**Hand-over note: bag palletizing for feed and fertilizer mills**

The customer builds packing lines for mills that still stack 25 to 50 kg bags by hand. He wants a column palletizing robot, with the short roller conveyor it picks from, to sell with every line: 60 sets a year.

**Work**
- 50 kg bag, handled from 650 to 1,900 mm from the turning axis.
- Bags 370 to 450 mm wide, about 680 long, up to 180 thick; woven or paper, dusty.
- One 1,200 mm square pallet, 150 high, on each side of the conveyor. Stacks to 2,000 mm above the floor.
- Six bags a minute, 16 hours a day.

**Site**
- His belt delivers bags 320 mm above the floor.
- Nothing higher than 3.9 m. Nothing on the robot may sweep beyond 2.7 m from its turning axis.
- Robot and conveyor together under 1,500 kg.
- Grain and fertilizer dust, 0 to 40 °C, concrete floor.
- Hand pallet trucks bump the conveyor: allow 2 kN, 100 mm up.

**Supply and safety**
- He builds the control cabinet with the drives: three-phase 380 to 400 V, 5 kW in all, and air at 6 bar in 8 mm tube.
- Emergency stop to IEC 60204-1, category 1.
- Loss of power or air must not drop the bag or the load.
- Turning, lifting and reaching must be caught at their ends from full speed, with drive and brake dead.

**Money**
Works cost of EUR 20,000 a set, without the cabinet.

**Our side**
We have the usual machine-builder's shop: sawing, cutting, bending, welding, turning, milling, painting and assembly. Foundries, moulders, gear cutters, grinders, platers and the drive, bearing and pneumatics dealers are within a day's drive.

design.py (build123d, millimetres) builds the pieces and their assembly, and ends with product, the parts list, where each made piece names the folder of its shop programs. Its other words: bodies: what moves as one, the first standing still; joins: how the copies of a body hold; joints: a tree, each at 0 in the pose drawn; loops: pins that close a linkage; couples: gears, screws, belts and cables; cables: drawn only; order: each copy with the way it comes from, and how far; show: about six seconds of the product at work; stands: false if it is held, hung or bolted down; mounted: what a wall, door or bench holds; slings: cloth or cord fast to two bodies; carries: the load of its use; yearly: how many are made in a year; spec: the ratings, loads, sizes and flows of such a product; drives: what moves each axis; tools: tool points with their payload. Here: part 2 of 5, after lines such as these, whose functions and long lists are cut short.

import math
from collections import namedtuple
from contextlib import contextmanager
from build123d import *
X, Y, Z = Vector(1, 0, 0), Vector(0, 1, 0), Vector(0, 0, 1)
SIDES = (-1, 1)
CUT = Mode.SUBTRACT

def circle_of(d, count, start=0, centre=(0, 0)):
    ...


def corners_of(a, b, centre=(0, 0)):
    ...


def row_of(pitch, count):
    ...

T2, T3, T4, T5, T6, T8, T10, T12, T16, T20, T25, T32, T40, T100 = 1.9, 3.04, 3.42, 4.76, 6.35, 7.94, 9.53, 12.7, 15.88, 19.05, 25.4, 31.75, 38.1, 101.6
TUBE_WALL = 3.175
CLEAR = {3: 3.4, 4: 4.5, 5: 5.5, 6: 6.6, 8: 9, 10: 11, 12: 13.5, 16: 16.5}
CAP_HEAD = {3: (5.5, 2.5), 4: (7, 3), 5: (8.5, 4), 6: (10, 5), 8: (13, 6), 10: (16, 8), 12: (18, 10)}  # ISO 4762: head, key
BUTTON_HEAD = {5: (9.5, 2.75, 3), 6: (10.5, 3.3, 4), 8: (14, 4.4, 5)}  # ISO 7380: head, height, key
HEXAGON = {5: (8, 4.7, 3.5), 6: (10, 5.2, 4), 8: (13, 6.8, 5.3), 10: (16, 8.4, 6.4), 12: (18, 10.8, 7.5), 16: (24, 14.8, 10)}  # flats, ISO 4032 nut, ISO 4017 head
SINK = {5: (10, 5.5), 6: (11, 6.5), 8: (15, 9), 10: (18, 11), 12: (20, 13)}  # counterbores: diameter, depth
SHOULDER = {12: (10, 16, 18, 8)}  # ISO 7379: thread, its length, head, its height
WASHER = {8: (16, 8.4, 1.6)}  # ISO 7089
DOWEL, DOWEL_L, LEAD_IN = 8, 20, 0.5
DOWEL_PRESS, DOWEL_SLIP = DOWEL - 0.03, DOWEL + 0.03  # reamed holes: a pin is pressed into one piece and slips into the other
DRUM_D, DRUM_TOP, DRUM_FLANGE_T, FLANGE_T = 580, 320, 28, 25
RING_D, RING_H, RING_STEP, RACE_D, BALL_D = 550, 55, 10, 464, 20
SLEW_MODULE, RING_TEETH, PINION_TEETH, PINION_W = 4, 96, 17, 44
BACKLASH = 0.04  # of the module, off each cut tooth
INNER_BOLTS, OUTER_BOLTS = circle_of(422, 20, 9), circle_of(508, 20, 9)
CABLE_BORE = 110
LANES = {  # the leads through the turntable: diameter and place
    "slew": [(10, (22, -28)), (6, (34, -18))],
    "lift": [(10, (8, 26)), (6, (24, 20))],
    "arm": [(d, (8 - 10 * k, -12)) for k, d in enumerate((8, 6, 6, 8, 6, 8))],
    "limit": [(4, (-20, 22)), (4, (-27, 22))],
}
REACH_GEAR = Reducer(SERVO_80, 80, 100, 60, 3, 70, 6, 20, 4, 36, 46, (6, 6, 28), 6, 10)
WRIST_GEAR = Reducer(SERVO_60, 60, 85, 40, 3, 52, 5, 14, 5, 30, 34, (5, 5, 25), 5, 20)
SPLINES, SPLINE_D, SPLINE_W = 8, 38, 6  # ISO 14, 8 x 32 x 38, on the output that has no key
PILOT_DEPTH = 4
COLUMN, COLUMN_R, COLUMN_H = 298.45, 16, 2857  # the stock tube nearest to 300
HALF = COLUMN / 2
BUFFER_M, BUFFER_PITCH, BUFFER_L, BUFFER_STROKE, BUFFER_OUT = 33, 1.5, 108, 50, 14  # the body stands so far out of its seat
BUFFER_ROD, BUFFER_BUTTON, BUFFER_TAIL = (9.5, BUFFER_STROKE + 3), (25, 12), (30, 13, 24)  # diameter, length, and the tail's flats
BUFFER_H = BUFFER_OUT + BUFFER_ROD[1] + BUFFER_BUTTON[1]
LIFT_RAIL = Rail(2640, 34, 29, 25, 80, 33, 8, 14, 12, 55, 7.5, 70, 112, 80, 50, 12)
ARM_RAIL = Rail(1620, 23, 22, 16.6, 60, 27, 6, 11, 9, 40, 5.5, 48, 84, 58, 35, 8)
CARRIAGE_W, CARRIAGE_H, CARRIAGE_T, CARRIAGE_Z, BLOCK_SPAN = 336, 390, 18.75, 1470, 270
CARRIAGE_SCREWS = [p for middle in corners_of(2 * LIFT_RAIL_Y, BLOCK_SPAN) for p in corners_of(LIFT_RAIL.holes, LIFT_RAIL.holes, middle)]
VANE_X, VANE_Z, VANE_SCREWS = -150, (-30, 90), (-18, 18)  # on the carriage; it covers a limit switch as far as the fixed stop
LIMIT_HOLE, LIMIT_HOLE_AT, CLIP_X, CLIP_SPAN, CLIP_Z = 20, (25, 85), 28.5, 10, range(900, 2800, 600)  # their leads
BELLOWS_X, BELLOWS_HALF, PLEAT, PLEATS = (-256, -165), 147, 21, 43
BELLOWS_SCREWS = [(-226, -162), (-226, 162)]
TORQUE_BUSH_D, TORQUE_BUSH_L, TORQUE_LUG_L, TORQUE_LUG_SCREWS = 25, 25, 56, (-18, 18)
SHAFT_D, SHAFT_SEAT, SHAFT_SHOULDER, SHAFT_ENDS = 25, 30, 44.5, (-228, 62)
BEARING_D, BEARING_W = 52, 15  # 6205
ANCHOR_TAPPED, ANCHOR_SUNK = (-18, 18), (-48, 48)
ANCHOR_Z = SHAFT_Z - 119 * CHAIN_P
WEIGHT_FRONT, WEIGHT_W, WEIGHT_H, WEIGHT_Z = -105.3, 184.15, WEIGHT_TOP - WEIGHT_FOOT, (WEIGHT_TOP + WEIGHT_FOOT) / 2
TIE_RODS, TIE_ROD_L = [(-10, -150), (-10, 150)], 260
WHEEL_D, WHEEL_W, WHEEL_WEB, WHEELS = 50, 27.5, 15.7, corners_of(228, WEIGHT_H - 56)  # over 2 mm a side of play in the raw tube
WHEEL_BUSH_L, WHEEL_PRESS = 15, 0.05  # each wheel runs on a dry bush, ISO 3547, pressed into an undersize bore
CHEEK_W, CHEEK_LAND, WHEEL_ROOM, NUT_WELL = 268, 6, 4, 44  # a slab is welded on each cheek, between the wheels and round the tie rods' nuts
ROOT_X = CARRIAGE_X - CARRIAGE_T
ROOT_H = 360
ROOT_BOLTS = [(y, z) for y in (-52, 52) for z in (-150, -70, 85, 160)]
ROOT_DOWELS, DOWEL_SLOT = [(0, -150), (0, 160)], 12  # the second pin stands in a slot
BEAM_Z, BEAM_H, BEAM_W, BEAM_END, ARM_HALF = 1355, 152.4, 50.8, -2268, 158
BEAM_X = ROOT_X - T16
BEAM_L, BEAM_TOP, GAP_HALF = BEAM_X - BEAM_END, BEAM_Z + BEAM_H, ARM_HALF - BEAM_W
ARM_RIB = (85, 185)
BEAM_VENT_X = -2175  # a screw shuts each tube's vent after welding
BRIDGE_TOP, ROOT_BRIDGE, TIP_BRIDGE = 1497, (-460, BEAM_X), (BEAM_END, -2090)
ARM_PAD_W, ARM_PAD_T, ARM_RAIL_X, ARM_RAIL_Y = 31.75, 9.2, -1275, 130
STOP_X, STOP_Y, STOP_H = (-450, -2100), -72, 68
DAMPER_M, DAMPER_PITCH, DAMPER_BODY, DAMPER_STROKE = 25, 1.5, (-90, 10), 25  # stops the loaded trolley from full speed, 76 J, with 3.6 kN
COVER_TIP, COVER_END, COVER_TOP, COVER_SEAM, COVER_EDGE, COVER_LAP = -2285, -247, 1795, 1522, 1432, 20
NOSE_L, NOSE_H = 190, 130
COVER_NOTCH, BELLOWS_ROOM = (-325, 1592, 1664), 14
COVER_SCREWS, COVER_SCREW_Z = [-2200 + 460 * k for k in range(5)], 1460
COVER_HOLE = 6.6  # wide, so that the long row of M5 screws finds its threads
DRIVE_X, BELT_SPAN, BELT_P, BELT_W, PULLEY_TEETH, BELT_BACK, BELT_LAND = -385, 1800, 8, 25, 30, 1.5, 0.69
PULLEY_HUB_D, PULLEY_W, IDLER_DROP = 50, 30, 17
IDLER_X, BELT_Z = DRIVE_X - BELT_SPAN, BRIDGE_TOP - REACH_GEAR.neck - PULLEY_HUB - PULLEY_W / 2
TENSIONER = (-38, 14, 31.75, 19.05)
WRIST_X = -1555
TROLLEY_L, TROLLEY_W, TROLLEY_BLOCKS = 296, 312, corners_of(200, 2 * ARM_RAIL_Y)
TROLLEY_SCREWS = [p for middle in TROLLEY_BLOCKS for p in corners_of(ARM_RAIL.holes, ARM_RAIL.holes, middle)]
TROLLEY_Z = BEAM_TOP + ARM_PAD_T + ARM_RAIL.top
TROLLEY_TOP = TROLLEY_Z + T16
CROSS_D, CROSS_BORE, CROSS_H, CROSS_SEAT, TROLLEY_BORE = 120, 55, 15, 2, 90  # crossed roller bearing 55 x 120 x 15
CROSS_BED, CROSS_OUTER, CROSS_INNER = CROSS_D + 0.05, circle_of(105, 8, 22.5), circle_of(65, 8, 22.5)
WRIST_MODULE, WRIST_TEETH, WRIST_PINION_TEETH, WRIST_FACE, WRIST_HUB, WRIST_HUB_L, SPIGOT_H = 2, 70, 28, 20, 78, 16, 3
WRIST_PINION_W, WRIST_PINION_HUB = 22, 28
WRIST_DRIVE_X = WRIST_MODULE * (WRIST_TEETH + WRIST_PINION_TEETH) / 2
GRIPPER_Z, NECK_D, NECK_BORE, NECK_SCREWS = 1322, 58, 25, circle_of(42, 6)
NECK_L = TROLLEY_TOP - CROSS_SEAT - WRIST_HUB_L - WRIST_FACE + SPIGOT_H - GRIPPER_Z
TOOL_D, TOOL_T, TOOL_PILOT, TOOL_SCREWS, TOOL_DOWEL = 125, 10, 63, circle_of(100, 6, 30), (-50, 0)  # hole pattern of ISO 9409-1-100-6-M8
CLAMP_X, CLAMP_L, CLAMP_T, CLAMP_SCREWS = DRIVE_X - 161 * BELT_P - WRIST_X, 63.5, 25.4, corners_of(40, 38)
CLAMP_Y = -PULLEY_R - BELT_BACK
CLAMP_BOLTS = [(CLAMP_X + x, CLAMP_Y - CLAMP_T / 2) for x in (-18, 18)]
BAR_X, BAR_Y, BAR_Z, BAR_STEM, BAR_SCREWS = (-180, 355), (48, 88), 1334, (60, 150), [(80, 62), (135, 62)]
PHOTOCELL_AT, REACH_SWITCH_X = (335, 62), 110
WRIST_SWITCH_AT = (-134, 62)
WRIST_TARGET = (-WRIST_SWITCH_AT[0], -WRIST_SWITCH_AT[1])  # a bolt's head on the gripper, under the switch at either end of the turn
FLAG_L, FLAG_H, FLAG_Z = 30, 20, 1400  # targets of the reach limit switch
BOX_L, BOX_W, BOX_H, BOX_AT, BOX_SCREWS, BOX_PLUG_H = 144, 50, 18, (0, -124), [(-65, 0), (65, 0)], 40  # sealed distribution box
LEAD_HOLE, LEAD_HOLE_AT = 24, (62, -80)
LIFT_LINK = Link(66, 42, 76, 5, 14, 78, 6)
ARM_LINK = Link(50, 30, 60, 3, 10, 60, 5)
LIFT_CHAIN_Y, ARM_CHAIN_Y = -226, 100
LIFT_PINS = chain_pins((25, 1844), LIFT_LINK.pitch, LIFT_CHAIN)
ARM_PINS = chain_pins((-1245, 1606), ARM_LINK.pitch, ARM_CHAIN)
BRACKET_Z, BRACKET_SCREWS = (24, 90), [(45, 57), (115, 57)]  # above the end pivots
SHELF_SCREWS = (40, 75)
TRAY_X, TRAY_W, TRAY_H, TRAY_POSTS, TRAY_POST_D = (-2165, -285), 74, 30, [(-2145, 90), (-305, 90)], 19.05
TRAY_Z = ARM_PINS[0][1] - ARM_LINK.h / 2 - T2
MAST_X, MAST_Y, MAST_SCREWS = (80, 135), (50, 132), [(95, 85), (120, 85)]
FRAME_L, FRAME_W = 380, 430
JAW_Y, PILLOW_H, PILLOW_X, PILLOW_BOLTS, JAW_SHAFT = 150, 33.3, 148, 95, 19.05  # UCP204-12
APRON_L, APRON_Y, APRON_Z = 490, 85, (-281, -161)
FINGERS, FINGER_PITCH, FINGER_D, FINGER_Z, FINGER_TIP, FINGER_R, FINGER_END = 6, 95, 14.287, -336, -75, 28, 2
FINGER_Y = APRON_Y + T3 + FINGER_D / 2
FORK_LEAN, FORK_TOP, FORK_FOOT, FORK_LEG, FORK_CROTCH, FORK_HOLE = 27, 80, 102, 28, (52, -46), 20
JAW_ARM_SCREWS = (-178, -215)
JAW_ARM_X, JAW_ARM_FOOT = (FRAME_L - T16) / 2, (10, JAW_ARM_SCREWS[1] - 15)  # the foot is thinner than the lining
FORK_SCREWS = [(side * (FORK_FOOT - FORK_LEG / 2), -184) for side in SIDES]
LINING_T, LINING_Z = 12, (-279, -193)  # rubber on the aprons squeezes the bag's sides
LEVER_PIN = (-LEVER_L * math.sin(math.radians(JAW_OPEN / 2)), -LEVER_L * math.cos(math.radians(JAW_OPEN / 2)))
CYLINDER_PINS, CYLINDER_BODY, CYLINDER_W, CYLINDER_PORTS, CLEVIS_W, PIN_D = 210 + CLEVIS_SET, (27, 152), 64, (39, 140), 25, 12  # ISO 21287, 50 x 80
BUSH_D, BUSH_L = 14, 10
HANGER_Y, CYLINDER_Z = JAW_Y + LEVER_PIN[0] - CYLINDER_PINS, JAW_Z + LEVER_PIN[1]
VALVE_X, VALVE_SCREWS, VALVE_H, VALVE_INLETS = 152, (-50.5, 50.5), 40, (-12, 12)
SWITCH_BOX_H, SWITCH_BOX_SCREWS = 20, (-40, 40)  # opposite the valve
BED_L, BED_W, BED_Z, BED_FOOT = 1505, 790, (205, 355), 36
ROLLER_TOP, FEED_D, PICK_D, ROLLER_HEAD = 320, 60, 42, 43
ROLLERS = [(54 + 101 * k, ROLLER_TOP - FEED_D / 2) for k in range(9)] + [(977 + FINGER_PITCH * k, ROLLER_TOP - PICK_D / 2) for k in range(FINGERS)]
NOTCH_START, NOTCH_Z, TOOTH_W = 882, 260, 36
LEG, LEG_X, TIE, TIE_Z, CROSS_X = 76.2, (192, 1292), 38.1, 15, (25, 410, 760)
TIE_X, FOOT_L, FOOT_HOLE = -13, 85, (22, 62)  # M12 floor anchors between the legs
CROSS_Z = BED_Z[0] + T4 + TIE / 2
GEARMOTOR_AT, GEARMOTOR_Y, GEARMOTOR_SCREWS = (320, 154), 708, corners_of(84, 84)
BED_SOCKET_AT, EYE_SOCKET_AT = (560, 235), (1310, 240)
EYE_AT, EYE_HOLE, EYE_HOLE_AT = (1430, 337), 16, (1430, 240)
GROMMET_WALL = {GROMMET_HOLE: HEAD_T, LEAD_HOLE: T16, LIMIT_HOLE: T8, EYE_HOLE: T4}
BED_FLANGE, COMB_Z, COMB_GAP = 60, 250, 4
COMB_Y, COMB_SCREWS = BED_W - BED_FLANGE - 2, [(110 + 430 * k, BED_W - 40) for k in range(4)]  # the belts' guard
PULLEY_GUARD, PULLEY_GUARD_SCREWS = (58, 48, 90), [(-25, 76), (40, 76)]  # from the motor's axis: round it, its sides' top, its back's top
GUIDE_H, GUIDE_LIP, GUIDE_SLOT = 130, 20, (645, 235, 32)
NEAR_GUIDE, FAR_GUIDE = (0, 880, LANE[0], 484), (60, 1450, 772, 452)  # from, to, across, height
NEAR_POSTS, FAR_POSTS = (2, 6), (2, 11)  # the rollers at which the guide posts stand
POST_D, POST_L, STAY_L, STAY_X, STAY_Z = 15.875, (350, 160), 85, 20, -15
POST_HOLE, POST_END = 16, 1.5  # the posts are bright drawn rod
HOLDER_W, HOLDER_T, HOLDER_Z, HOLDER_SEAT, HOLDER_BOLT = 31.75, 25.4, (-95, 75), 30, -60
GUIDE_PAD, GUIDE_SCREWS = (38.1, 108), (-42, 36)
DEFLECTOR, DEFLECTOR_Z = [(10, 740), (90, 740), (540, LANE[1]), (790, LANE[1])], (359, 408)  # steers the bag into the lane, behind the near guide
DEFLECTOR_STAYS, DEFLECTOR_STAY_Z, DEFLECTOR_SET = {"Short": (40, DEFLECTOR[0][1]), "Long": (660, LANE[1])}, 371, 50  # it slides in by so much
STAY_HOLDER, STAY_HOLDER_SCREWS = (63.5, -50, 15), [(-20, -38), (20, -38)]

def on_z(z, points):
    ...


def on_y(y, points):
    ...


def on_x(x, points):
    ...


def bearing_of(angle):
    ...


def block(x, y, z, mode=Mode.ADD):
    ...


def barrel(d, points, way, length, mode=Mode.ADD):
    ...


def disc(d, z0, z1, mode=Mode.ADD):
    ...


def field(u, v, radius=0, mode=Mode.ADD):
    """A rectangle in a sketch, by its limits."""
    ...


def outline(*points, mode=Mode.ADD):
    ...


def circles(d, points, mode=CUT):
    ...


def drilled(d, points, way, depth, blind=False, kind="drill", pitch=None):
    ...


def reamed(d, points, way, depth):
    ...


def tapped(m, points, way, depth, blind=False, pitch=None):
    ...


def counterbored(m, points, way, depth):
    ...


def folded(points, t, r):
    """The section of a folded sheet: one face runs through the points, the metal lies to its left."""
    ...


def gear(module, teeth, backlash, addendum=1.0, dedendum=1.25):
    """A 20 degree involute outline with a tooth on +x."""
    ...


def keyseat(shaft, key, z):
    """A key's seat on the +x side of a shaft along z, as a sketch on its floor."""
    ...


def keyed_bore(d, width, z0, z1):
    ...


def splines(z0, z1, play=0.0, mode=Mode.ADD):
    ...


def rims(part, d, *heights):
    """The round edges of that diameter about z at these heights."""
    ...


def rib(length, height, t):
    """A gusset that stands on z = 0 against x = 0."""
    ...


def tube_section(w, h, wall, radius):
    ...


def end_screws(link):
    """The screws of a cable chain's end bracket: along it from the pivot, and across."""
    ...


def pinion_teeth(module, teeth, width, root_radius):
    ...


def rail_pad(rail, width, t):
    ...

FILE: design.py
def make_weight_cheek():
    with BuildPart() as cheek:
        with BuildSketch(Plane.XZ):
            RectangleRounded(CHEEK_W, WEIGHT_H, 5)
        extrude(amount=T16 / 2, both=True)
        drilled(CLEAR[16], on_y(T16 / 2, TIE_RODS), -Y, T16)
        tapped(10, on_y(T16 / 2, WHEELS), -Y, T16)
    return cheek.part


def make_cheek_slab():
    room = WHEEL_D + 2 * WHEEL_ROOM
    with BuildPart() as slab:
        with BuildSketch(Plane.XZ) as face:
            Rectangle(CHEEK_W - 2 * CHEEK_LAND, WEIGHT_H)
            with Locations(*WHEELS):
                Rectangle(room, room, mode=CUT)
            fillet(face.vertices(), 5)
            circles(NUT_WELL, TIE_RODS)
        extrude(amount=T20 / 2, both=True)
    return slab.part


def make_guide_wheel():
    with BuildPart() as wheel:
        disc(WHEEL_D, 0, WHEEL_W)
        chamfer(rims(wheel, WHEEL_D, WHEEL_W), 6)  # clears the tube's corner
        disc(BUSH_D - WHEEL_PRESS, 0, WHEEL_W, CUT)
        disc(20, WHEEL_WEB, WHEEL_W, CUT)
        chamfer(rims(wheel, BUSH_D - WHEEL_PRESS, WHEEL_WEB), LEAD_IN)
    return wheel.part


# ---------------------------------------------------------------- carriage and arm
def make_carriage():
    with BuildPart() as carriage:
        with BuildSketch(Plane.YZ):
            Rectangle(CARRIAGE_W, CARRIAGE_H)
        extrude(amount=CARRIAGE_T)
        counterbored(LIFT_RAIL.screw, on_x(0, CARRIAGE_SCREWS), X, CARRIAGE_T)
        counterbored(10, [(0, 0, ANCHOR_Z - CARRIAGE_Z + z) for z in ANCHOR_TAPPED], X, CARRIAGE_T)
        tapped(12, on_x(0, ROOT_BOLTS), X, CARRIAGE_T)
        reamed(DOWEL_PRESS, on_x(0, ROOT_DOWELS), X, CARRIAGE_T)
        tapped(5, [(x - ROOT_X, y, CARRIAGE_H / 2) for x, y in BELLOWS_SCREWS], -Z, 10, blind=True)
        tapped(6, [(CARRIAGE_T / 2, -CARRIAGE_W / 2, LIFT_PINS[-1][1] + z - CARRIAGE_Z) for z in SHELF_SCREWS], Y, 12, blind=True)
        tapped(6, [(CARRIAGE_T / 2, CARRIAGE_W / 2, z) for z in VANE_SCREWS], -Y, 12, blind=True)
    return carriage.part


def make_root_plate():
    with BuildPart() as plate:
        with BuildSketch(Plane.YZ):
            RectangleRounded(2 * ARM_HALF, ROOT_H, 8)
        extrude(amount=T16)
        drilled(CLEAR[12], on_x(T16, ROOT_BOLTS), -X, T16)
        reamed(DOWEL_SLIP, on_x(T16, ROOT_DOWELS[:1]), -X, T16)
        with BuildSketch(Plane.YZ):
            with Locations(ROOT_DOWELS[1]):
                SlotOverall(DOWEL_SLOT, DOWEL_SLIP, rotation=90)
        extrude(amount=T16, mode=CUT)
    return plate.part


def beam(side):
    with BuildPart() as tube:
        extrude(Plane.YZ * tube_section(BEAM_W, BEAM_H, T5, 2 * T5), amount=BEAM_L, dir=-X)
        middle = BEAM_Z + BEAM_H / 2
        tapped(5, [(x - BEAM_X, side * BEAM_W / 2, COVER_SCREW_Z - middle) for x in COVER_SCREWS], -side * Y, T5)
        tapped(6, [(BEAM_VENT_X - BEAM_X, 0, -BEAM_H / 2)], Z, T5)
        if side > 0:
            keyholes = [(WRIST_X + CLAMP_X + x - BEAM_X, BELT_Z + z - middle) for x, z in CLAMP_SCREWS]
            drilled(12, on_y(BEAM_W / 2, keyholes), -Y, BEAM_W)  # a driver's way to the belt clamp
    return tube.part


def make_near_beam():
    return beam(-1)


def make_far_beam():
    return beam(1)


def make_arm_rib():
    return rib(*ARM_RIB, T10)


def make_reach_target():
    with BuildPart() as target:
        with BuildSketch():
            RectangleRounded(FLAG_L, FLAG_H, 2)
        extrude(amount=T10)
    return target.part


def make_drive_bridge():
    with BuildPart() as bridge:
        with BuildSketch():
            field([x - DRIVE_X for x in ROOT_BRIDGE], (-GAP_HALF, GAP_HALF))
            Circle(PULLEY_HUB_D / 2 + 1.5, mode=CUT)
        extrude(amount=-T10)
        disc(REACH_GEAR.pilot, -PILOT_DEPTH, 0, CUT)
        drilled(CLEAR[6], on_z(0, circle_of(REACH_GEAR.circle, 4, 45) + [(TRAY_POSTS[1][0] - DRIVE_X, TRAY_POSTS[1][1])]), -Z, T10)
    return bridge.part


def make_idler_bridge():
    with BuildPart() as bridge:
        with BuildSketch():
            field([x - IDLER_X for x in TIP_BRIDGE], (-GAP_HALF, GAP_HALF))
            SlotCenterToCenter(30, 12.5, mode=CUT)
        extrude(amount=-T10)
        drilled(CLEAR[6], [(TRAY_POSTS[0][0] - IDLER_X, TRAY_POSTS[0][1], 0)], -Z, T10)
    return bridge.part


def make_tip_plate():
    with BuildPart() as plate:
        with BuildSketch(Plane.YZ):
            field((-ARM_HALF + 1, ARM_HALF - 1), (0, BEAM_H + 12), 8)
            circles(CLEAR[8], [(0, BRIDGE_TOP + TENSIONER[3] / 2 - BEAM_Z)])
        extrude(amount=-T5)
    return plate.part


def make_stop_lug():
    with BuildPart() as lug:
        with BuildSketch(Plane.YZ):
            field((-25, 25), (0, STOP_H))
            circles(50, [(0, STOP_H)], Mode.ADD)
        extrude(amount=T16)
        tapped(DAMPER_M, [(0, 0, STOP_H)], X, T16, pitch=DAMPER_PITCH)
    return lug.part


def make_arm_rail_pad():
    return rail_pad(ARM_RAIL, ARM_PAD_W, ARM_PAD_T)


def make_tension_block():
    x0, x1, width, height = TENSIONER
    with BuildPart() as slider:
        block((x0, x1), (-width / 2, width / 2), (0, height))
        tapped(12, [(0, 0, height)], -Z, height)
        tapped(8, [(x0, 0, height / 2)], X, 24, blind=True)
    return slider.part


def make_chain_tray():
    w = TRAY_W / 2
    with BuildPart() as tray:
        extrude(Plane.YZ * folded([(-w, TRAY_H), (-w, 0), (w, 0), (w, TRAY_H)], T2, 2), amount=TRAY_X[1] - TRAY_X[0], dir=X)
        barrel(CLEAR[6], [(x - TRAY_X[0], y - ARM_CHAIN_Y, 0) for x, y in TRAY_POSTS], Z, T2, CUT)
        barrel(CLEAR[5], [(ARM_PINS[0][0] + a - TRAY_X[0], y, 0) for a, y in end_screws(ARM_LINK)], Z, T2, CUT)
    return tray.part


def make_tray_post():
    with BuildPart() as post:
        disc(TRAY_POST_D, 0, TRAY_Z - BRIDGE_TOP)
        tapped(6, [(0, 0, 0)], Z, 14, blind=True)
        tapped(6, [(0, 0, TRAY_Z - BRIDGE_TOP)], -Z, 14, blind=True)
    return post.part


def make_cover_hood():
    """From the top of the tip; the sides lap over the skirts."""
    w, drop, length = ARM_HALF + 2 * T2, COVER_SEAM - COVER_TOP, COVER_END - COVER_TIP
    with BuildPart() as hood:
        extrude(Plane.YZ * folded([(w, drop), (w, 0), (-w, 0), (-w, drop)], T2, 2), amount=length, dir=X)
        with BuildSketch(Plane.XZ):
            outline((0, -NOSE_H), (NOSE_L - 7, -5), (NOSE_L, -5), (NOSE_L, 1), (0, 1))
        extrude(amount=w, both=True, mode=CUT)
        with BuildSketch(Plane.XZ):
            field((COVER_NOTCH[0] - COVER_TIP, length + 10), [z - COVER_TOP for z in COVER_NOTCH[1:]], 4)
        extrude(amount=w, mode=CUT)
        with BuildSketch():
            field((BELLOWS_X[0] - BELLOWS_ROOM - COVER_TIP, length + 10), (-BELLOWS_HALF, BELLOWS_HALF), 4)
        extrude(amount=-T2, mode=CUT)
    return hood.part


def make_cover_skirt():
    with BuildPart() as skirt:
        with BuildSketch(Plane.XZ):
            field((0, COVER_END - COVER_TIP), (0, COVER_SEAM + COVER_LAP - COVER_EDGE), 2)
            circles(COVER_HOLE, [(x - COVER_TIP, COVER_SCREW_Z - COVER_EDGE) for x in COVER_SCREWS])
        extrude(amount=T2 / 2, both=True)
    return skirt.part


def make_cover_nose():
    w, edge, lap = ARM_HALF + T2, COVER_EDGE - COVER_TOP, COVER_SEAM + COVER_LAP - COVER_TOP
    top = (NOSE_L - 1, -NOSE_H / NOSE_L)
    with BuildPart() as nose:
        extrude(Plane.XZ * folded([top, (0, -NOSE_H), (0, edge)], T2, 2), amount=w, both=True)
        with BuildSketch(Plane((top[0], 0, top[1]), x_dir=Y, z_dir=(-NOSE_H, 0, NOSE_L))):
            with Locations((-w, 0), (w, 0)):
                Rectangle(5, 14)  # room for the hood's bends
        extrude(amount=2 * T2, both=True, mode=CUT)
        for side in SIDES:
            block((0, T2), (side * ARM_HALF, side * w), (edge, lap + 1), CUT)
    return nose.part


def make_column_chain_bracket():
    """On the column's side, at the height of the chain's first pivot."""
    x, reach = LIFT_PINS[0][0] - LIFT_LINK.h / 2 - T3, LIFT_CHAIN_Y - LIFT_LINK.w / 2 + HALF
    with BuildPart() as bracket:
        extrude(Plane.XY.offset(BRACKET_Z[0]) * folded([(HALF - COLUMN_R, 0), (x, 0), (x, reach)], T3, 3.5), amount=BRACKET_Z[1] - BRACKET_Z[0], dir=Z)
        barrel(CLEAR[6], on_y(0, BRACKET_SCREWS), -Y, T3, CUT)
        barrel(CLEAR[6], [(x, LIFT_CHAIN_Y + HALF + y, a) for a, y in end_screws(LIFT_LINK)], X, T3, CUT)
    return bracket.part


def make_carriage_chain_bracket():
    """On the carriage's edge, at the height of the chain's last pivot."""
    x, reach = LIFT_PINS[-1][0] + LIFT_LINK.h / 2 - ROOT_X, LIFT_CHAIN_Y - LIFT_LINK.w / 2 + CARRIAGE_W / 2
    with BuildPart() as bracket:
        extrude(Plane.XY.offset(BRACKET_Z[0]) * folded([(CARRIAGE_T + 5, 0), (x, 0), (x, reach)], T3, 3.5), amount=BRACKET_Z[1] - BRACKET_Z[0], dir=Z)
        barrel(CLEAR[6], [(CARRIAGE_T / 2, 0, z) for z in SHELF_SCREWS], -Y, T3, CUT)
        barrel(CLEAR[6], [(x, LIFT_CHAIN_Y + CARRIAGE_W / 2 + y, a) for a, y in end_screws(LIFT_LINK)], X, T3, CUT)
    return bracket.part


# ---------------------------------------------------------------- trolley and wrist
def make_trolley_plate():
    with BuildPart() as plate:
        with BuildSketch():
            RectangleRounded(TROLLEY_L, TROLLEY_W, 10)
            Circle(TROLLEY_BORE / 2, mode=CUT)
            circles(WRIST_GEAR.pilot - 8, [(WRIST_DRIVE_X, 0)])
            circles(LEAD_HOLE, [LEAD_HOLE_AT])
        extrude(amount=T16)
        disc(CROSS_BED, T16 - CROSS_SEAT, T16, CUT)
        barrel(WRIST_GEAR.pilot, [(WRIST_DRIVE_X, 0, T16)], -Z, PILOT_DEPTH, CUT)
        counterbored(ARM_RAIL.screw, on_z(T16, TROLLEY_SCREWS), -Z, T16)
        counterbored(8, on_z(T16, CLAMP_BOLTS), -Z, T16)
        tapped(5, on_z(T16 - CROSS_SEAT, CROSS_OUTER), -Z, T16 - CROSS_SEAT)
        tapped(6, on_z(T16, MAST_SCREWS + BAR_SCREWS), -Z, T16)
        tapped(4, [(BOX_AT[0] + x, BOX_AT[1] + y, T16) for x, y in BOX_SCREWS], -Z, T16)
        counterbored(WRIST_GEAR.screw, on_z(0, circle_of(WRIST_GEAR.circle, 4, 45, (WRIST_DRIVE_X, 0))), Z, T16)
    return plate.part


def make_wrist_pinion():
    bore, length = WRIST_GEAR.shaft, WRIST_GEAR.hub
    with BuildPart() as wheel:
        pinion_teeth(WRIST_MODULE, WRIST_PINION_TEETH, WRIST_PINION_W, 0.6)
        disc(WRIST_PINION_HUB, WRIST_PINION_W, length)
        fillet(rims(wheel, WRIST_PINION_HUB, WRIST_PINION_W), 1.5)
        disc(bore, 0, length, CUT)
        chamfer(rims(wheel, bore, length), LEAD_IN)
        keyed_bore(bore, WRIST_GEAR.key[0], 0, length)
    return wheel.part


def make_wrist_wheel():
    seat = WRIST_FACE + WRIST_HUB_L
    with BuildPart() as wheel:
        extrude(gear(WRIST_MODULE, WRIST_TEETH, BACKLASH * WRIST_MODULE), amount=WRIST_FACE, dir=Z)
        disc(WRIST_HUB, WRIST_FACE, seat)
        disc(CROSS_BORE - 0.03, seat, seat + SPIGOT_H)
        disc(NECK_BORE, 0, seat + SPIGOT_H, CUT)
        disc(NECK_D, 0, SPIGOT_H, CUT)
        chamfer(rims(wheel, CROSS_BORE - 0.03, seat + SPIGOT_H) + rims(wheel, NECK_D, 0), LEAD_IN)
        drilled(CLEAR[6], on_z(seat + SPIGOT_H, NECK_SCREWS), -Z, seat)
        tapped(5, on_z(seat, CROSS_INNER), -Z, 13, blind=True)
    return wheel.part


def make_wrist_neck():
    with BuildPart() as neck:
        disc(TOOL_PILOT - 0.04, -SPIGOT_H, 0)
        disc(TOOL_D, 0, TOOL_T)
        disc(NECK_D - 0.04, TOOL_T, NECK_L)
        fillet(rims(neck, NECK_D - 0.04, TOOL_T), 5)
        chamfer(rims(neck, NECK_D - 0.04, NECK_L) + rims(neck, TOOL_PILOT - 0.04, -SPIGOT_H) + rims(neck, TOOL_D, TOOL_T), 0.8)
        disc(NECK_BORE, -SPIGOT_H, NECK_L, CUT)  # hose and valve lead
        tapped(6, on_z(NECK_L, NECK_SCREWS), -Z, 17, blind=True)
        tapped(8, on_z(0, TOOL_SCREWS), Z, TOOL_T)
        reamed(DOWEL_PRESS, on_z(0, [TOOL_DOWEL]), Z, TOOL_T)
    return neck.part


def make_belt_hanger():
    top = TROLLEY_Z - BELT_Z
    with BuildPart() as hanger:
        block((-CLAMP_L / 2, CLAMP_L / 2), (-CLAMP_T, 0), (-28, top))
        tapped(6, on_y(0, CLAMP_SCREWS), -Y, CLAMP_T)
        tapped(8, [(x - CLAMP_X, y - CLAMP_Y, top) for x, y in CLAMP_BOLTS], -Z, 22, blind=True)
    return hanger.part


def make_sensor_bar():
    (y0, y1), top = BAR_Y, TROLLEY_Z - BAR_Z
    with BuildPart() as bar:
        extrude(Plane.YZ.offset(BAR_X[0]) * folded([(y0, 0), (y1, 0), (y1, top), (y0, top)], T5, 5), amount=BAR_X[1] - BAR_X[0], dir=X)
        with BuildSketch(Plane.XZ):
            field((BAR_X[0] - 20, BAR_STEM[0]), (40, top + 20), 15)
            field((BAR_STEM[1], BAR_X[1] + 20), (40, top + 20), 15)
        extrude(amount=-y1, mode=CUT)
        barrel(CLEAR[6], on_z(top, BAR_SCREWS), -Z, T5, CUT)
        tapped(12, on_z(0, [PHOTOCELL_AT, WRIST_SWITCH_AT]), Z, T5, pitch=1)
        tapped(12, [(REACH_SWITCH_X, y1, FLAG_Z - BAR_Z)], -Y, T5, pitch=1)
    return bar.part


def make_chain_mast():
    (y0, y1), top = MAST_Y, ARM_PINS[-1][1] - ARM_LINK.h / 2 - TROLLEY_TOP
    with BuildPart() as mast:
        extrude(Plane.YZ.offset(MAST_X[0]) * folded([(y1, top), (y0, top), (y0, 0), (y0 + 48, 0)], T5, 5), amount=MAST_X[1] - MAST_X[0], dir=X)
        barrel(CLEAR[6], on_z(0, MAST_SCREWS), Z, T5, CUT)
        barrel(CLEAR[5], [(ARM_PINS[-1][0] + a - WRIST_X, ARM_CHAIN_Y + y, top) for a, y in end_screws(ARM_LINK)], -Z, T5, CUT)
    return mast.part

# ---------------------------------------------------------------- gripper
def make_gripper_frame():
    with BuildPart() as frame:
        with BuildSketch():
            RectangleRounded(FRAME_L, FRAME_W, 12)
            Circle(TOOL_PILOT / 2, mode=CUT)
            for side in SIDES:
                field((-115, 115), (side * 138, side * 192), 15, CUT)
                field((side * 76, side * 120), (-112, 112), 15, CUT)
        extrude(amount=-T12)
        drilled(CLEAR[8], on_z(0, TOOL_SCREWS), -Z, T12)
        reamed(DOWEL_SLIP, on_z(0, [TOOL_DOWEL]), -Z, T12)
        tapped(10, [(x, y, 0) for side in SIDES for x, y in corners_of(2 * PILLOW_X, PILLOW_BOLTS, (0, side * JAW_Y))], -Z, T12)
        tapped(5, [(VALVE_X, y, 0) for y in VALVE_SCREWS] + [(-VALVE_X, y, 0) for y in SWITCH_BOX_SCREWS], -Z, T12)
        tapped(8, on_z(0, [WRIST_TARGET]), -Z, T12)
    return frame.part


def make_cylinder_hanger():
    height = -T12 - CYLINDER_Z
    with BuildPart() as hanger:
        with BuildSketch(Plane.YZ):
            Circle(14)
            outline((-14, 0), (14, 0), (22, height), (-22, height))
        extrude(amount=T10 / 2, both=True)
        reamed(BUSH_D, [(T10 / 2, 0, 0)], -X, T10)
    return hanger.part


def make_jaw_shaft():
    with BuildPart() as shaft:
        barrel(JAW_SHAFT, [(-FRAME_L / 2, 0, 0)], X, FRAME_L)
    return shaft.part


def on_fork(down, out=0):
    """A point (y, z) so far down the fork's slope from the shaft, and so far out from the shaft's axis."""
    lean = math.radians(FORK_LEAN)
    return out * math.cos(lean) + down * math.sin(lean), out * math.sin(lean) - down * math.cos(lean)


def make_jaw_fork():
    r, y = JAW_SHAFT / 2, APRON_Y + T3
    knee = on_fork((y - on_fork(0, r)[0]) / math.sin(math.radians(FORK_LEAN)), r)[1]
    slope = Plane((0, *on_fork(0, r)), x_dir=X, z_dir=(0, *on_fork(0, 1)))  # its y runs down the slope
    down = lambda z: (on_fork(0, r)[1] - z) / math.cos(math.radians(FORK_LEAN))
    gap, end = FORK_FOOT - FORK_LEG, down(knee) - 20
    with BuildPart() as fork:
        extrude(Plane.YZ * folded([on_fork(-14, r), (y, knee), (y, APRON_Z[0])], T8, 10), amount=FORK_FOOT, both=True)
        with BuildSketch(slope):
            outline((-FORK_CROTCH[0], down(FORK_CROTCH[1])), (FORK_CROTCH[0], down(FORK_CROTCH[1])), (gap, end), (gap, end + 15), (-gap, end + 15), (-gap, end))
            for side in SIDES:
                outline((side * FORK_TOP, -15), (side * FORK_FOOT, -15), (side * FORK_FOOT, end))
            circles(FORK_HOLE, [(0, 24)], Mode.ADD)
        extrude(amount=T8, mode=CUT)
        block((-gap, gap), (0, 2 * y), (APRON_Z[0], knee + 12), CUT)
        tapped(6, on_y(y + T8, FORK_SCREWS), -Y, T8)
    return fork.part


def make_jaw_lever():
    r = JAW_SHAFT / 2
    y, z = LEVER_PIN
    with BuildPart() as lever:
        with BuildSketch(Plane.YZ):
            outline(on_fork(6, r), on_fork(50, r), (y + 30, z + 27), (y + 11, z - 8), (y - 12, z + 7), (-r, -3), (0, 0))
            circles(28, [LEVER_PIN], Mode.ADD)
            Circle(r, mode=CUT)
        extrude(amount=T10 / 2, both=True)
        reamed(BUSH_D, [(T10 / 2, y, z)], -X, T10)
    return lever.part


def make_jaw_apron():
    with BuildPart() as apron:
        with BuildSketch(Plane.XZ):
            field((-APRON_L / 2, APRON_L / 2), APRON_Z, 5)
            circles(CLEAR[6], [(side * JAW_ARM_X, z) for side in SIDES for z in JAW_ARM_SCREWS] + FORK_SCREWS)
        extrude(amount=-T3)
    return apron.part


def make_jaw_lining():
    with BuildPart() as lining:
        with BuildSketch(Plane.XZ):
            field((2 - APRON_L / 2, APRON_L / 2 - 2), LINING_Z, 5)
            for x in (-JAW_ARM_X, JAW_ARM_X):
                field((x - 10, x + 10), (JAW_ARM_FOOT[1] - 3, APRON_Z[1]), 3, CUT)
        extrude(amount=LINING_T)
    return lining.part


def make_finger():
    with BuildPart() as finger:
        with BuildLine(Plane.YZ) as path:
            FilletPolyline((0, APRON_Z[1] - FINGER_Z), (0, 0), (FINGER_TIP - FINGER_Y, 0), radius=FINGER_R)
        with BuildSketch(Plane.XY.offset(APRON_Z[1] - FINGER_Z)):
            Circle(FINGER_D / 2)
        sweep(path=path.line)
        chamfer(finger.faces().filter_by(GeomType.PLANE).edges(), FINGER_END)
    return finger.part


def make_jaw_arm():
    thick, foot = JAW_ARM_FOOT
    with BuildPart() as arm:
        with BuildSketch(Plane.YZ):
            Circle(22)
            outline(on_fork(0, 22), (APRON_Y, APRON_Z[1] + 15), (APRON_Y, foot), (APRON_Y - thick, foot), (APRON_Y - thick, APRON_Z[1] - 5), on_fork(0, -22))
        extrude(amount=T16 / 2, both=True)
        reamed(JAW_SHAFT + 0.05, [(T16 / 2, 0, 0)], -X, T16)
        tapped(6, [(0, -22, 0)], Y, 14)
        tapped(6, [(0, APRON_Y, z) for z in JAW_ARM_SCREWS], -Y, thick)
    return arm.part


# ---------------------------------------------------------------- conveyor
def side_holes(posts):
    return ROLLERS + [(ROLLERS[k][0], ROLLERS[k][1] + HOLDER_BOLT) for k in posts] + [(x, CROSS_Z) for x in CROSS_X[1:]]


def make_near_side():
    z0, z1 = BED_Z
    with BuildPart() as side:
        extrude(Plane.YZ * folded([(30, z1), (0, z1), (0, z0), (BED_FOOT, z0)], T4, 3.5), amount=BED_L, dir=X)
        with BuildSketch(Plane.XZ):  # the fingers swing in between the teeth that carry the rollers
            field((NOTCH_START, BED_L), (NOTCH_Z, z1))
            for x, _ in ROLLERS[-FINGERS:]:
                field((x - TOOTH_W / 2, x + TOOTH_W / 2), (z0, ROLLER_TOP - 2), 10, CUT)
            field((ROLLERS[-1][0], BED_L), (z0, ROLLER_TOP - 2), mode=CUT)
        extrude(amount=-BED_FOOT, mode=CUT)
        barrel(CLEAR[8], on_y(0, side_holes(NEAR_POSTS)), Y, T4, CUT)
    return side.part


def make_far_side():
    z0, z1 = BED_Z
    with BuildPart() as side:  # its top flange covers the belts
        extrude(Plane.YZ * folded([(-BED_FOOT, z0), (0, z0), (0, z1), (-BED_FLANGE, z1)], T4, 3.5), amount=BED_L, dir=X)
        barrel(CLEAR[8], on_y(0, side_holes(FAR_POSTS)), -Y, T4, CUT)
        tapped(16, on_y(0, [BED_SOCKET_AT, EYE_SOCKET_AT]), -Y, T4, pitch=1)
        tapped(12, on_y(0, [EYE_AT]), -Y, T4, pitch=1)
        drilled(EYE_HOLE, on_y(0, [EYE_HOLE_AT]), -Y, T4)
        tapped(6, [(stay + x, 0, DEFLECTOR_STAY_Z + z) for stay, _ in DEFLECTOR_STAYS.values() for x, z in STAY_HOLDER_SCREWS], -Y, T4)
        tapped(5, [(GEARMOTOR_AT[0] + x, 0, GEARMOTOR_AT[1] + z) for x, z in PULLEY_GUARD_SCREWS], -Y, T4)
        tapped(5, [(x, y - BED_W, z1) for x, y in COMB_SCREWS], -Z, T4)
    return side.part


def make_belt_guard():
    """A comb between the rollers that shuts the far side's channel toward the lane and at the infeed end."""
    top = BED_Z[1]
    with BuildPart() as guard:
        extrude(Plane.YZ.offset(4) * folded([(COMB_Y, COMB_Z), (COMB_Y, top), (BED_W - 28, top)], T2, 2), amount=BED_L - 6, dir=X)
        extrude(Plane.XY.offset(COMB_Z) * folded([(10, COMB_Y), (-1, COMB_Y), (-1, BED_W)], T2, 2), amount=top - 5 - COMB_Z, dir=Z)
        with BuildSketch(Plane.XZ.offset(-COMB_Y)):
            for x, z in ROLLERS:
                with Locations((x, COMB_Z)):
                    SlotCenterToCenter(2 * (z - COMB_Z), 2 * (ROLLER_TOP - z + COMB_GAP), rotation=90)
            circles(EYE_HOLE, [EYE_AT], Mode.ADD)
        extrude(amount=T2, mode=CUT)
        barrel(CLEAR[5], on_z(top, COMB_SCREWS), Z, T2, CUT)
    return guard.part


def make_pulley_guard():
    """A hood round the motor's pulley, from the far side's outer face in to the motor plate."""
    (half, sides, back), reach = PULLEY_GUARD, GEARMOTOR_Y + T6 + 2 - BED_W
    with BuildPart() as guard:
        extrude(Plane.XY.offset(3 - half) * folded([(-half, reach), (-half, 0), (half, 0), (half, reach)], T2, 2), amount=half + sides - 3, dir=Z)
        extrude(Plane.YZ * folded([(0, back), (0, -half), (reach, -half)], T2, 2), amount=half - 4, both=True)
        barrel(CLEAR[5], on_y(0, PULLEY_GUARD_SCREWS), Y, T2, CUT)
        x, z = (a - b for a, b in zip(ROLLERS[FAR_POSTS[0]], GEARMOTOR_AT))
        block((x, x + HOLDER_W / 2 + 2), (-6, T2), (z + HOLDER_Z[0] - 2, back), CUT)  # clears the post holder
    return guard.part


def make_end_stop():
    with BuildPart() as stop:
        with BuildSketch(Plane.YZ):
            outline((0, BED_Z[0]), (BED_W, BED_Z[0]), (BED_W, BED_Z[1]), (60, BED_Z[1]), (0, ROLLER_TOP - 2))
        extrude(amount=T10)
    return stop.part


def square_tube(width, length):
    with BuildPart() as tube:
        extrude(tube_section(width, width, TUBE_WALL, 2 * TUBE_WALL), amount=length)
        drilled(5, [(0, -width / 2, 40)], Y, TUBE_WALL)  # vent
    return tube.part


def make_leg():
    return square_tube(LEG, BED_Z[0] - T6)


def make_foot_plate():
    with BuildPart() as plate:
        with BuildSketch():
            field((-LEG / 2, LEG / 2), (-LEG / 2, FOOT_L), 6)
            circles(CLEAR[12], [FOOT_HOLE])
        extrude(amount=T6 / 2, both=True)
    return plate.part


def make_leg_tie():
    return square_tube(TIE, BED_W - 2 * LEG)


def make_cross_tube():
    return square_tube(TIE, BED_W - 16)


def make_motor_plate():
    with BuildPart() as plate:
        with BuildSketch(Plane.XZ):
            field((-60, CROSS_X[1] - TIE / 2 - GEARMOTOR_AT[0]), (-60, CROSS_Z + TIE / 2 - GEARMOTOR_AT[1]), 3)
            Circle(20, mode=CUT)
            circles(CLEAR[8], GEARMOTOR_SCREWS)
        extrude(amount=-T6)
    return plate.part


def guide(span, posts, side):
    """A channel whose back lies on y = 0, with its lips toward that side."""
    h = GUIDE_H / 2
    with BuildPart() as rail:
        section = folded([(side * GUIDE_LIP, side * h), (0, side * h), (0, -side * h), (side * GUIDE_LIP, -side * h)], T2, 2)
        extrude(Plane.YZ.offset(span[0]) * section, amount=span[1] - span[0], dir=X)
        with BuildSketch(Plane.XZ):
            circles(CLEAR[6], [(ROLLERS[k][0] - side * STAY_X, z) for k in posts for z in GUIDE_SCREWS], Mode.ADD)
            if side < 0:
                with Locations((GUIDE_SLOT[0], 0)):
                    SlotOverall(*GUIDE_SLOT[1:])
        extrude(amount=T2, both=True, mode=CUT)
    return rail.part


def make_near_guide():
    return guide(NEAR_GUIDE, NEAR_POSTS, -1)


def make_far_guide():
    return guide(FAR_GUIDE, FAR_POSTS, 1)


def make_post_holder():
    with BuildPart() as holder:
        block((-HOLDER_W / 2, HOLDER_W / 2), (-HOLDER_T, 0), HOLDER_Z)
        drilled(POST_HOLE, [(0, -HOLDER_T / 2, HOLDER_Z[1])], -Z, HOLDER_Z[1] - HOLDER_SEAT, blind=True)
        counterbored(8, [(0, -HOLDER_T, 0), (0, -HOLDER_T, HOLDER_BOLT)], Y, HOLDER_T)
        tapped(6, [(HOLDER_W / 2, -HOLDER_T / 2, HOLDER_Z[1] - 15)], -X, 11)
    return holder.part


def post(length):
    with BuildPart() as rod:
        disc(POST_D, 0, length)
        chamfer(rod.edges().filter_by(GeomType.CIRCLE), POST_END)
    return rod.part


def make_near_post():
    return post(POST_L[0])


def make_far_post():
    return post(POST_L[1])


def make_guide_stay():
    return post(STAY_L)


def make_cross_clamp():
    with BuildPart() as clamp:
        block((-16, STAY_X + 16), (-HOLDER_T / 2, HOLDER_T / 2), (-HOLDER_W / 2, HOLDER_W / 2))
        drilled(POST_HOLE, [(0, 0, HOLDER_W / 2)], -Z, HOLDER_W)
        drilled(POST_HOLE, [(STAY_X, -HOLDER_T / 2, 0)], Y, HOLDER_T)
        tapped(6, [(-16, 0, 0)], X, 11)
        tapped(6, [(STAY_X + 16, 0, 0)], -X, 11)
    return clamp.part


def make_guide_pad():
    w, h = GUIDE_PAD
    with BuildPart() as pad:
        block((-w / 2, w / 2), (-T12, 0), (-h / 2, h / 2))
        tapped(6, [(0, 0, z) for z in GUIDE_SCREWS], -Y, T12)
    return pad.part


def make_deflector():
    with BuildPart() as bar:
        extrude(Plane.XY.offset(DEFLECTOR_Z[0]) * folded(DEFLECTOR, T8, 12), amount=DEFLECTOR_Z[1] - DEFLECTOR_Z[0], dir=Z)
    return bar.part


def deflector_stay(name):
    with BuildPart() as rod:
        disc(POST_D, 0, BED_W + HOLDER_T + DEFLECTOR_SET - DEFLECTOR_STAYS[name][1] - T8)
    return rod.part


def make_short_stay():
    return deflector_stay("Short")


def make_long_stay():
    return deflector_stay("Long")


def make_stay_holder():
    width, z0, z1 = STAY_HOLDER
    with BuildPart() as holder:
        block((-width / 2, width / 2), (0, HOLDER_T), (z0, z1))
        drilled(POST_HOLE, [(0, HOLDER_T, 0)], -Y, HOLDER_T)
        drilled(CLEAR[6], on_y(HOLDER_T, STAY_HOLDER_SCREWS), -Y, HOLDER_T)
        tapped(6, [(0, HOLDER_T / 2, z1)], -Z, z1 - POST_HOLE / 2 + 1)
    return holder.part


# ---------------------------------------------------------------- bought: fasteners
def hexagon(flats, z0, z1, mode=Mode.ADD):
    extrude(Plane.XY.offset(z0) * Face(Wire.make_polygon(circle_of(flats / math.cos(math.pi / 6), 6))), amount=z1 - z0, dir=Z, mode=mode)


def make_cap_screw(m, length):
    head, key = CAP_HEAD[m]
    with BuildPart() as screw:
        disc(m, -length, 0)
        disc(head, 0, m)
        hexagon(key, 0.45 * m, m, CUT)
    return screw.part


def make_button_screw(m, length):
    head, height, key = BUTTON_HEAD[m]
    with BuildPart() as screw:
        disc(m, -length, 0)
        Cone(head / 2, 0.7 * key, height, align=(Align.CENTER, Align.CENTER, Align.MIN))
        hexagon(key, 0.3 * height, height, CUT)
    return screw.part


def make_hexagon_bolt(m, length):
    with BuildPart() as bolt:
        disc(m, -length, 0)
        hexagon(HEXAGON[m][0], 0, HEXAGON[m][2])
    return bolt.part


def make_set_screw(m, length):
    with BuildPart() as screw:
        disc(m, -length, 0)
        hexagon(m / 2, -0.6 * m, 0, CUT)
    return screw.part


def make_shoulder_screw(d, length):
    m, thread, head, height = SHOULDER[d]
    with BuildPart() as screw:
        disc(m, -thread, 0)
        disc(d, 0, length)
        disc(head, length, length + height)
        hexagon(d / 2, length + 0.4 * height, length + height, CUT)
    return screw.part


def make_nut(m):
    with BuildPart() as nut:
        hexagon(HEXAGON[m][0], 0, HEXAGON[m][1])
        disc(m, 0, HEXAGON[m][1], CUT)
    return nut.part


def sleeve(outside, bore, length):
    with BuildPart() as ring:
        disc(outside, 0, length)
        disc(bore, 0, length, CUT)
    return ring.part


def make_nylon_lock_nut(m):
    with BuildPart() as nut:
        hexagon(HEXAGON[m][0], 0, HEXAGON[m][1])
        disc(HEXAGON[m][0] - 1, 0, HEXAGON[m][1] + 3)
        disc(m, 0, 2 * m, CUT)
    return nut.part


def make_washer(m):
    return sleeve(*WASHER[m])


def make_lock_nut(m, flats, height):
    with BuildPart() as nut:
        hexagon(flats, 0, height)
        disc(m, 0, height, CUT)
    return nut.part


def make_threaded_rod(m, length):
    with BuildPart() as rod:
        disc(m, -length, 0)
    return rod.part


def make_dowel():
    with BuildPart() as pin:
        disc(DOWEL, 0, DOWEL_L)
        chamfer(pin.edges().filter_by(GeomType.CIRCLE), 0.8)
    return pin.part


def make_key(width, height, length):
    with BuildPart() as key:
        with BuildSketch(Plane.YZ):
            SlotOverall(length, width, rotation=90)
        extrude(amount=height)
    return key.part


def make_torque_bush():
    return sleeve(TORQUE_BUSH_D + 0.1, PIN_D, TORQUE_BUSH_L)


def make_pin_bush():
    return sleeve(BUSH_D + 0.04, PIN_D + 0.05, BUSH_L)


def make_wheel_bush():
    return sleeve(BUSH_D + 0.04, PIN_D + 0.05, WHEEL_BUSH_L)


def make_buffer(d, height, m, stud):
    with BuildPart() as buffer:
        disc(d, 0, height)
        fillet(rims(buffer, d, height), d / 10)
        disc(m, -stud, 0)
    return buffer.part


def make_lift_buffer():
    """Its seat lies on z = 0, the button faces up."""
    back, (tail_d, tail_l, flats) = BUFFER_OUT - BUFFER_L, BUFFER_TAIL
    with BuildPart() as buffer:
        with BuildSketch(Plane.XY.offset(back)):
            Circle(tail_d / 2)
            Rectangle(tail_d, flats, mode=Mode.INTERSECT)
        extrude(amount=tail_l)
        disc(BUFFER_M, back + tail_l, BUFFER_OUT)
        disc(BUFFER_ROD[0], BUFFER_OUT, BUFFER_H)
        disc(BUFFER_BUTTON[0], BUFFER_H - BUFFER_BUTTON[1], BUFFER_H)
        chamfer(rims(buffer, BUFFER_BUTTON[0], BUFFER_H), 3.5)
    return buffer.part


def make_shock_absorber():
    back, front = DAMPER_BODY
    with BuildPart() as absorber:
        disc(DAMPER_M, back, front)
        disc(8, front, front + DAMPER_STROKE)
        disc(18, front + DAMPER_STROKE, front + DAMPER_STROKE + 10)
    return absorber.part


def make_grommet(hole):
    with BuildPart() as grommet:
        disc(hole + 8, 0, 3)
        disc(hole + 0.6, -GROMMET_WALL[hole], 0)
        disc(hole - 8, -GROMMET_WALL[hole], 3, CUT)
    return grommet.part


def make_notch_edging():
    """Round the notch of the arm's cover, from the cover's end and the outside of its wall."""
    x, z0, z1 = COVER_NOTCH[0] - COVER_END, 0, COVER_NOTCH[2] - COVER_NOTCH[1]
    with BuildPart() as edging:
        for grow, depth in ((0, -T2 - 1.5), (5, 1.5)):
            with BuildSketch(Plane.XZ):
                field((x - grow, 20), (z0 - grow, z1 + grow), 4 + grow)
                field((x + 1.5, 20), (z0 + 1.5, z1 - 1.5), 2.5, CUT)
                field((0, 20), (z0 - grow, z1 + grow), mode=CUT)
            extrude(amount=depth)
    return edging.part


def make_lead_clip():
    """About its screw; the lead runs along y."""
    with BuildPart() as clip:
        block((-CLIP_SPAN, 5), (-5, 5), (0, 1))
        barrel(6.2, [(-CLIP_SPAN, -5, 3.2)], Y, 10)
        barrel(4, [(-CLIP_SPAN, -5, 3.2)], Y, 10, CUT)
        disc(CLEAR[5], 0, 1, CUT)
    return clip.part


def make_cable_gland():
    with BuildPart() as gland:
        disc(CABLE_BORE + 10, 0, 3)
        disc(CABLE_BORE + 1, -FLANGE_T, 0)  # squeezed into the bore
        for d, lane in sum(LANES.values(), []):
            barrel(d, on_z(3, [lane]), -Z, FLANGE_T + 3, CUT)
    return gland.part


# ---------------------------------------------------------------- bought: bearings and guides
def make_slewing_inner_ring():
    with BuildPart() as ring:
        disc(RACE_D - 2, 0, RING_H)
        with Locations((0, 0, (RING_H + RING_STEP) / 2)):
            Torus(RACE_D / 2, BALL_D / 2 + 0.1, mode=CUT)
        extrude(gear(SLEW_MODULE, RING_TEETH, -0.2, 1.25, 0.75), amount=RING_H, dir=Z, mode=CUT)
        barrel(CLEAR[12], on_z(0, INNER_BOLTS), Z, RING_H, CUT)
        barrel(SINK[12][0], on_z(RING_H, INNER_BOLTS), -Z, SINK[12][1], CUT)
    return ring.part


def make_slewing_outer_ring():
    with BuildPart() as ring:
        disc(RING_D, RING_STEP, RING_STEP + RING_H)
        chamfer(ring.edges().filter_by(GeomType.CIRCLE), 1)
        disc(RACE_D + 2, RING_STEP, RING_STEP + RING_H, CUT)
        with Locations((0, 0, (RING_H + RING_STEP) / 2)):
            Torus(RACE_D / 2, BALL_D / 2 + 0.1, mode=CUT)
        barrel(12, on_z(RING_STEP + RING_H, OUTER_BOLTS), -Z, 28, CUT)
        out = bearing_of(241)  # sunk grease nipple
        barrel(16, [out * (RING_D / 2 - 10) + Z * 45], out, 12, CUT)
        barrel(7, [out * (RING_D / 2 - 10) + Z * 45], out, 9)
    return ring.part


def make_slewing_balls():
    with BuildPart() as balls:
        with Locations((0, 0, (RING_H + RING_STEP) / 2)), PolarLocations(RACE_D / 2, 48):
            Sphere(BALL_D / 2)
    return balls.part


def make_slewing_seal():
    return sleeve(RACE_D + 2, RACE_D - 2.7, 4)  # its lip presses on the inner ring


def rail_section(rail, play):
    w, n, h = rail.w / 2 + play, rail.waist / 2 + play, rail.h
    half = [(w, 0), (w, 0.45 * h), (n, 0.58 * h), (n, 0.68 * h), (w, 0.8 * h), (w, 0.95 * h + play), (w - 0.05 * h, h + play)]
    with BuildSketch(Plane.YZ) as section:
        outline(*half, *[(-y, z) for y, z in half[::-1]])
    return section.sketch


def profile_rail(rail):
    with BuildPart() as bar:
        extrude(rail_section(rail, 0), amount=rail.length / 2, both=True)
        spots = [(x, 0, rail.h) for x in row_of(rail.pitch, rail.count)]
        barrel(rail.screw + 1, spots, -Z, rail.h, CUT)
        barrel(rail.head, spots, -Z, rail.sink, CUT)
    return bar.part


def rail_block(rail):
    with BuildPart() as runner:
        block((-rail.steel_l / 2, rail.steel_l / 2), (-rail.block_w / 2, rail.block_w / 2), (rail.gap, rail.top))
        block((-rail.block_l / 2, rail.block_l / 2), (1 - rail.block_w / 2, rail.block_w / 2 - 1), (rail.gap, rail.top - 2))  # end caps with wipers
        extrude(rail_section(rail, 0.05), amount=rail.block_l, both=True, mode=CUT)
        barrel(rail.screw, on_z(rail.top, corners_of(rail.holes, rail.holes)), -Z, rail.deep, CUT)
    return runner.part


def make_lift_rail():
    return profile_rail(LIFT_RAIL)


def make_lift_block():
    return rail_block(LIFT_RAIL)


def make_arm_rail():
    return profile_rail(ARM_RAIL)


def make_arm_block():
    return rail_block(ARM_RAIL)


def make_head_bearing_inner_ring():
    with BuildPart() as ring:
        disc(33.6, 0, BEARING_W)
        disc(SHAFT_D, 0, BEARING_W, CUT)
        chamfer(rims(ring, SHAFT_D, 0, BEARING_W), 1)
    return ring.part


def make_head_bearing_outer_ring():
    return sleeve(BEARING_D, 33.7, BEARING_W)


def race(d, z, size):
    """The section of a row of rolling elements, to be revolved about z."""
    with BuildSketch(Plane.XZ) as section:
        outline((d / 2 - size, z), (d / 2, z - size), (d / 2 + size, z), (d / 2, z + size))
    return section.sketch


def make_wrist_bearing_outer_ring():
    with BuildPart() as ring:
        disc(CROSS_D, 0, CROSS_H)
        disc(84.4, 0, CROSS_H, CUT)
        revolve(race(84, CROSS_H / 2, 4.1), Axis.Z, mode=CUT)
        barrel(CLEAR[5], on_z(0, CROSS_OUTER), Z, CROSS_H, CUT)
    return ring.part


def make_wrist_bearing_inner_ring():
    with BuildPart() as ring:
        disc(83.6, 0, CROSS_H)
        revolve(race(84, CROSS_H / 2, 4), Axis.Z)
        disc(CROSS_BORE, 0, CROSS_H, CUT)
        barrel(CLEAR[5], on_z(0, CROSS_INNER), Z, CROSS_H, CUT)
    return ring.part


def make_pillow_block():
    """The shaft lies along z, the foot at y = PILLOW_H."""
    with BuildPart() as housing:
        disc(63, -13, 13)
        block((-33, 33), (0, PILLOW_H), (-13, 13))
        with BuildSketch(Plane.XZ.offset(-PILLOW_H)):
            RectangleRounded(127, 38, 11)
            circles(CLEAR[10], [(side * PILLOW_BOLTS / 2, 0) for side in SIDES])
        extrude(amount=14)
        disc(29.2, -13, 13, CUT)
        revolve(race(29, 0, 4.1), Axis.Z, mode=CUT)
    return housing.part


def make_pillow_block_ring():
    with BuildPart() as ring:
        disc(29, -12.7, 22)
        revolve(race(29, 0, 4), Axis.Z)
        disc(JAW_SHAFT + 0.02, -13, 22, CUT)
        barrel(6, [(0, 0, 17.5)], -Y, 15, CUT)
    return ring.part


# ---------------------------------------------------------------- bought: motors and reducers
def servo_plugs(servo):
    """The ends of the power plug and the encoder plug."""
    return [Vector(servo.flange / 2 + servo.plug, 0, share * servo.length) for share in (0.5, 0.88)]


def servo_stator(servo):
    """The flange lies on z = 0, the shaft points down, the plugs along +x; brake and encoder are under the rear cap."""
    f, length = servo.flange, servo.length
    screws = circle_of(servo.circle, 4, 45)
    flute = f / 2 - screws[0][0] + CAP_HEAD[servo.screw][0] / 2 + 2
    with BuildPart() as stator:
        with BuildSketch():
            RectangleRounded(f, f, 0.06 * f)
            circles(CLEAR[servo.screw], screws)
        extrude(amount=servo.plate)
        with BuildSketch():
            Rectangle(f, f)
            with GridLocations(f, f, 2, 2):
                RectangleRounded(2 * flute, 2 * flute, flute / 3, mode=CUT)
        extrude(amount=0.76 * length)
        disc(0.72 * f, 0, length)
        fillet(rims(stator, 0.72 * f, length), 0.05 * f)
        disc(servo.spigot - 0.04, -3, 0)
        for tip, share in zip(servo_plugs(servo), (0.9, 0.7)):
            barrel(share * servo.plug, [tip], -X, tip.X - 0.3 * f)
        disc(0.5 * f + 1, 20, 0.7 * length, CUT)
        disc(servo.shaft + 0.06, -3, 0.9 * length, CUT)
    return stator.part


def servo_rotor(servo):
    with BuildPart() as rotor:
        disc(servo.shaft, -servo.shaft_l, 0.9 * servo.length - 1)
        chamfer(rims(rotor, servo.shaft, -servo.shaft_l), 0.8)
        disc(0.5 * servo.flange, 20.05, 0.7 * servo.length - 0.05)
        block((0, servo.shaft / 2 + 2), (-2.5, 2.5), (3 - servo.shaft_l, -10))  # its key
    return rotor.part


def input_shaft(servo, d, end, play=0.0):
    """A reducer's keyed input hub under the motor's flange, with its sun gear or worm down to end; with play, the room for it."""
    with BuildPart() as shaft:
        disc(servo.shaft + 16 + 2 * play, -7 + play, -servo.shaft_l - 6 - play)
        disc(d + 20 * play, -servo.shaft_l, -end - 10 * play)
        if play:
            disc(servo.shaft + 8, -8, 0)
            disc(servo.spigot, -4, 0)
        else:
            disc(servo.shaft, -servo.shaft_l - 1, 0, CUT)
            block((0, servo.shaft / 2 + 2.3), (-2.5, 2.5), (-servo.shaft_l - 1, 0), CUT)
    return shaft.part


def sun_gear(reducer, play=0.0):
    return input_shaft(reducer.servo, 0.16 * reducer.d, 0.7 * reducer.height, play)


def journal(reducer):
    return (reducer.shaft if reducer.key else SPLINE_D) + 6


def reducer_case(reducer):
    """The output face lies on z = 0, the motor stands on top."""
    servo, h, room = reducer.servo, reducer.height, sun_gear(reducer, 0.05)
    with BuildPart() as case:
        disc(reducer.d, 0, h)
        disc(reducer.pilot - 0.04, -reducer.nose, 0)
        chamfer(rims(case, reducer.pilot - 0.04, -reducer.nose), 0.5)
        with BuildSketch(Plane.XY.offset(h)):
            RectangleRounded(servo.flange + 1, servo.flange + 1, 0.06 * servo.flange)
        extrude(amount=-0.25 * h)
        disc(0.66 * reducer.d + 0.1, 0.16 * h, 0.48 * h, CUT)
        disc(journal(reducer) + 0.06, -reducer.nose, 0.2 * h, CUT)
        add(Pos(0, 0, h) * room, mode=CUT)
        barrel(reducer.screw, on_z(0, circle_of(reducer.circle, 4, 45)), Z, 1.7 * reducer.screw, CUT)
        barrel(servo.screw, on_z(h, circle_of(servo.circle, 4, 45)), -Z, 2.5 * servo.screw, CUT)
    return case.part


def reducer_output(reducer):
    h, end = reducer.height, -reducer.neck - reducer.seat
    with BuildPart() as output:
        disc(0.66 * reducer.d, 0.16 * h + 0.05, 0.48 * h - 0.05)  # planet carrier
        disc(0.16 * reducer.d + 1, 0.3 * h - 1, h, CUT)
        disc(journal(reducer), -reducer.neck, 0.2 * h)
        disc(reducer.shaft, end, 0)
        chamfer(rims(output, reducer.shaft, end), 0.6)
        if reducer.key:
            extrude(keyseat(reducer.shaft, reducer.key, end + reducer.seat / 2), amount=10, mode=CUT)
        else:
            splines(end + 1, -reducer.neck, 0.03)
        disc(reducer.end, end, end + 2.5 * reducer.end, CUT)
    return output.part
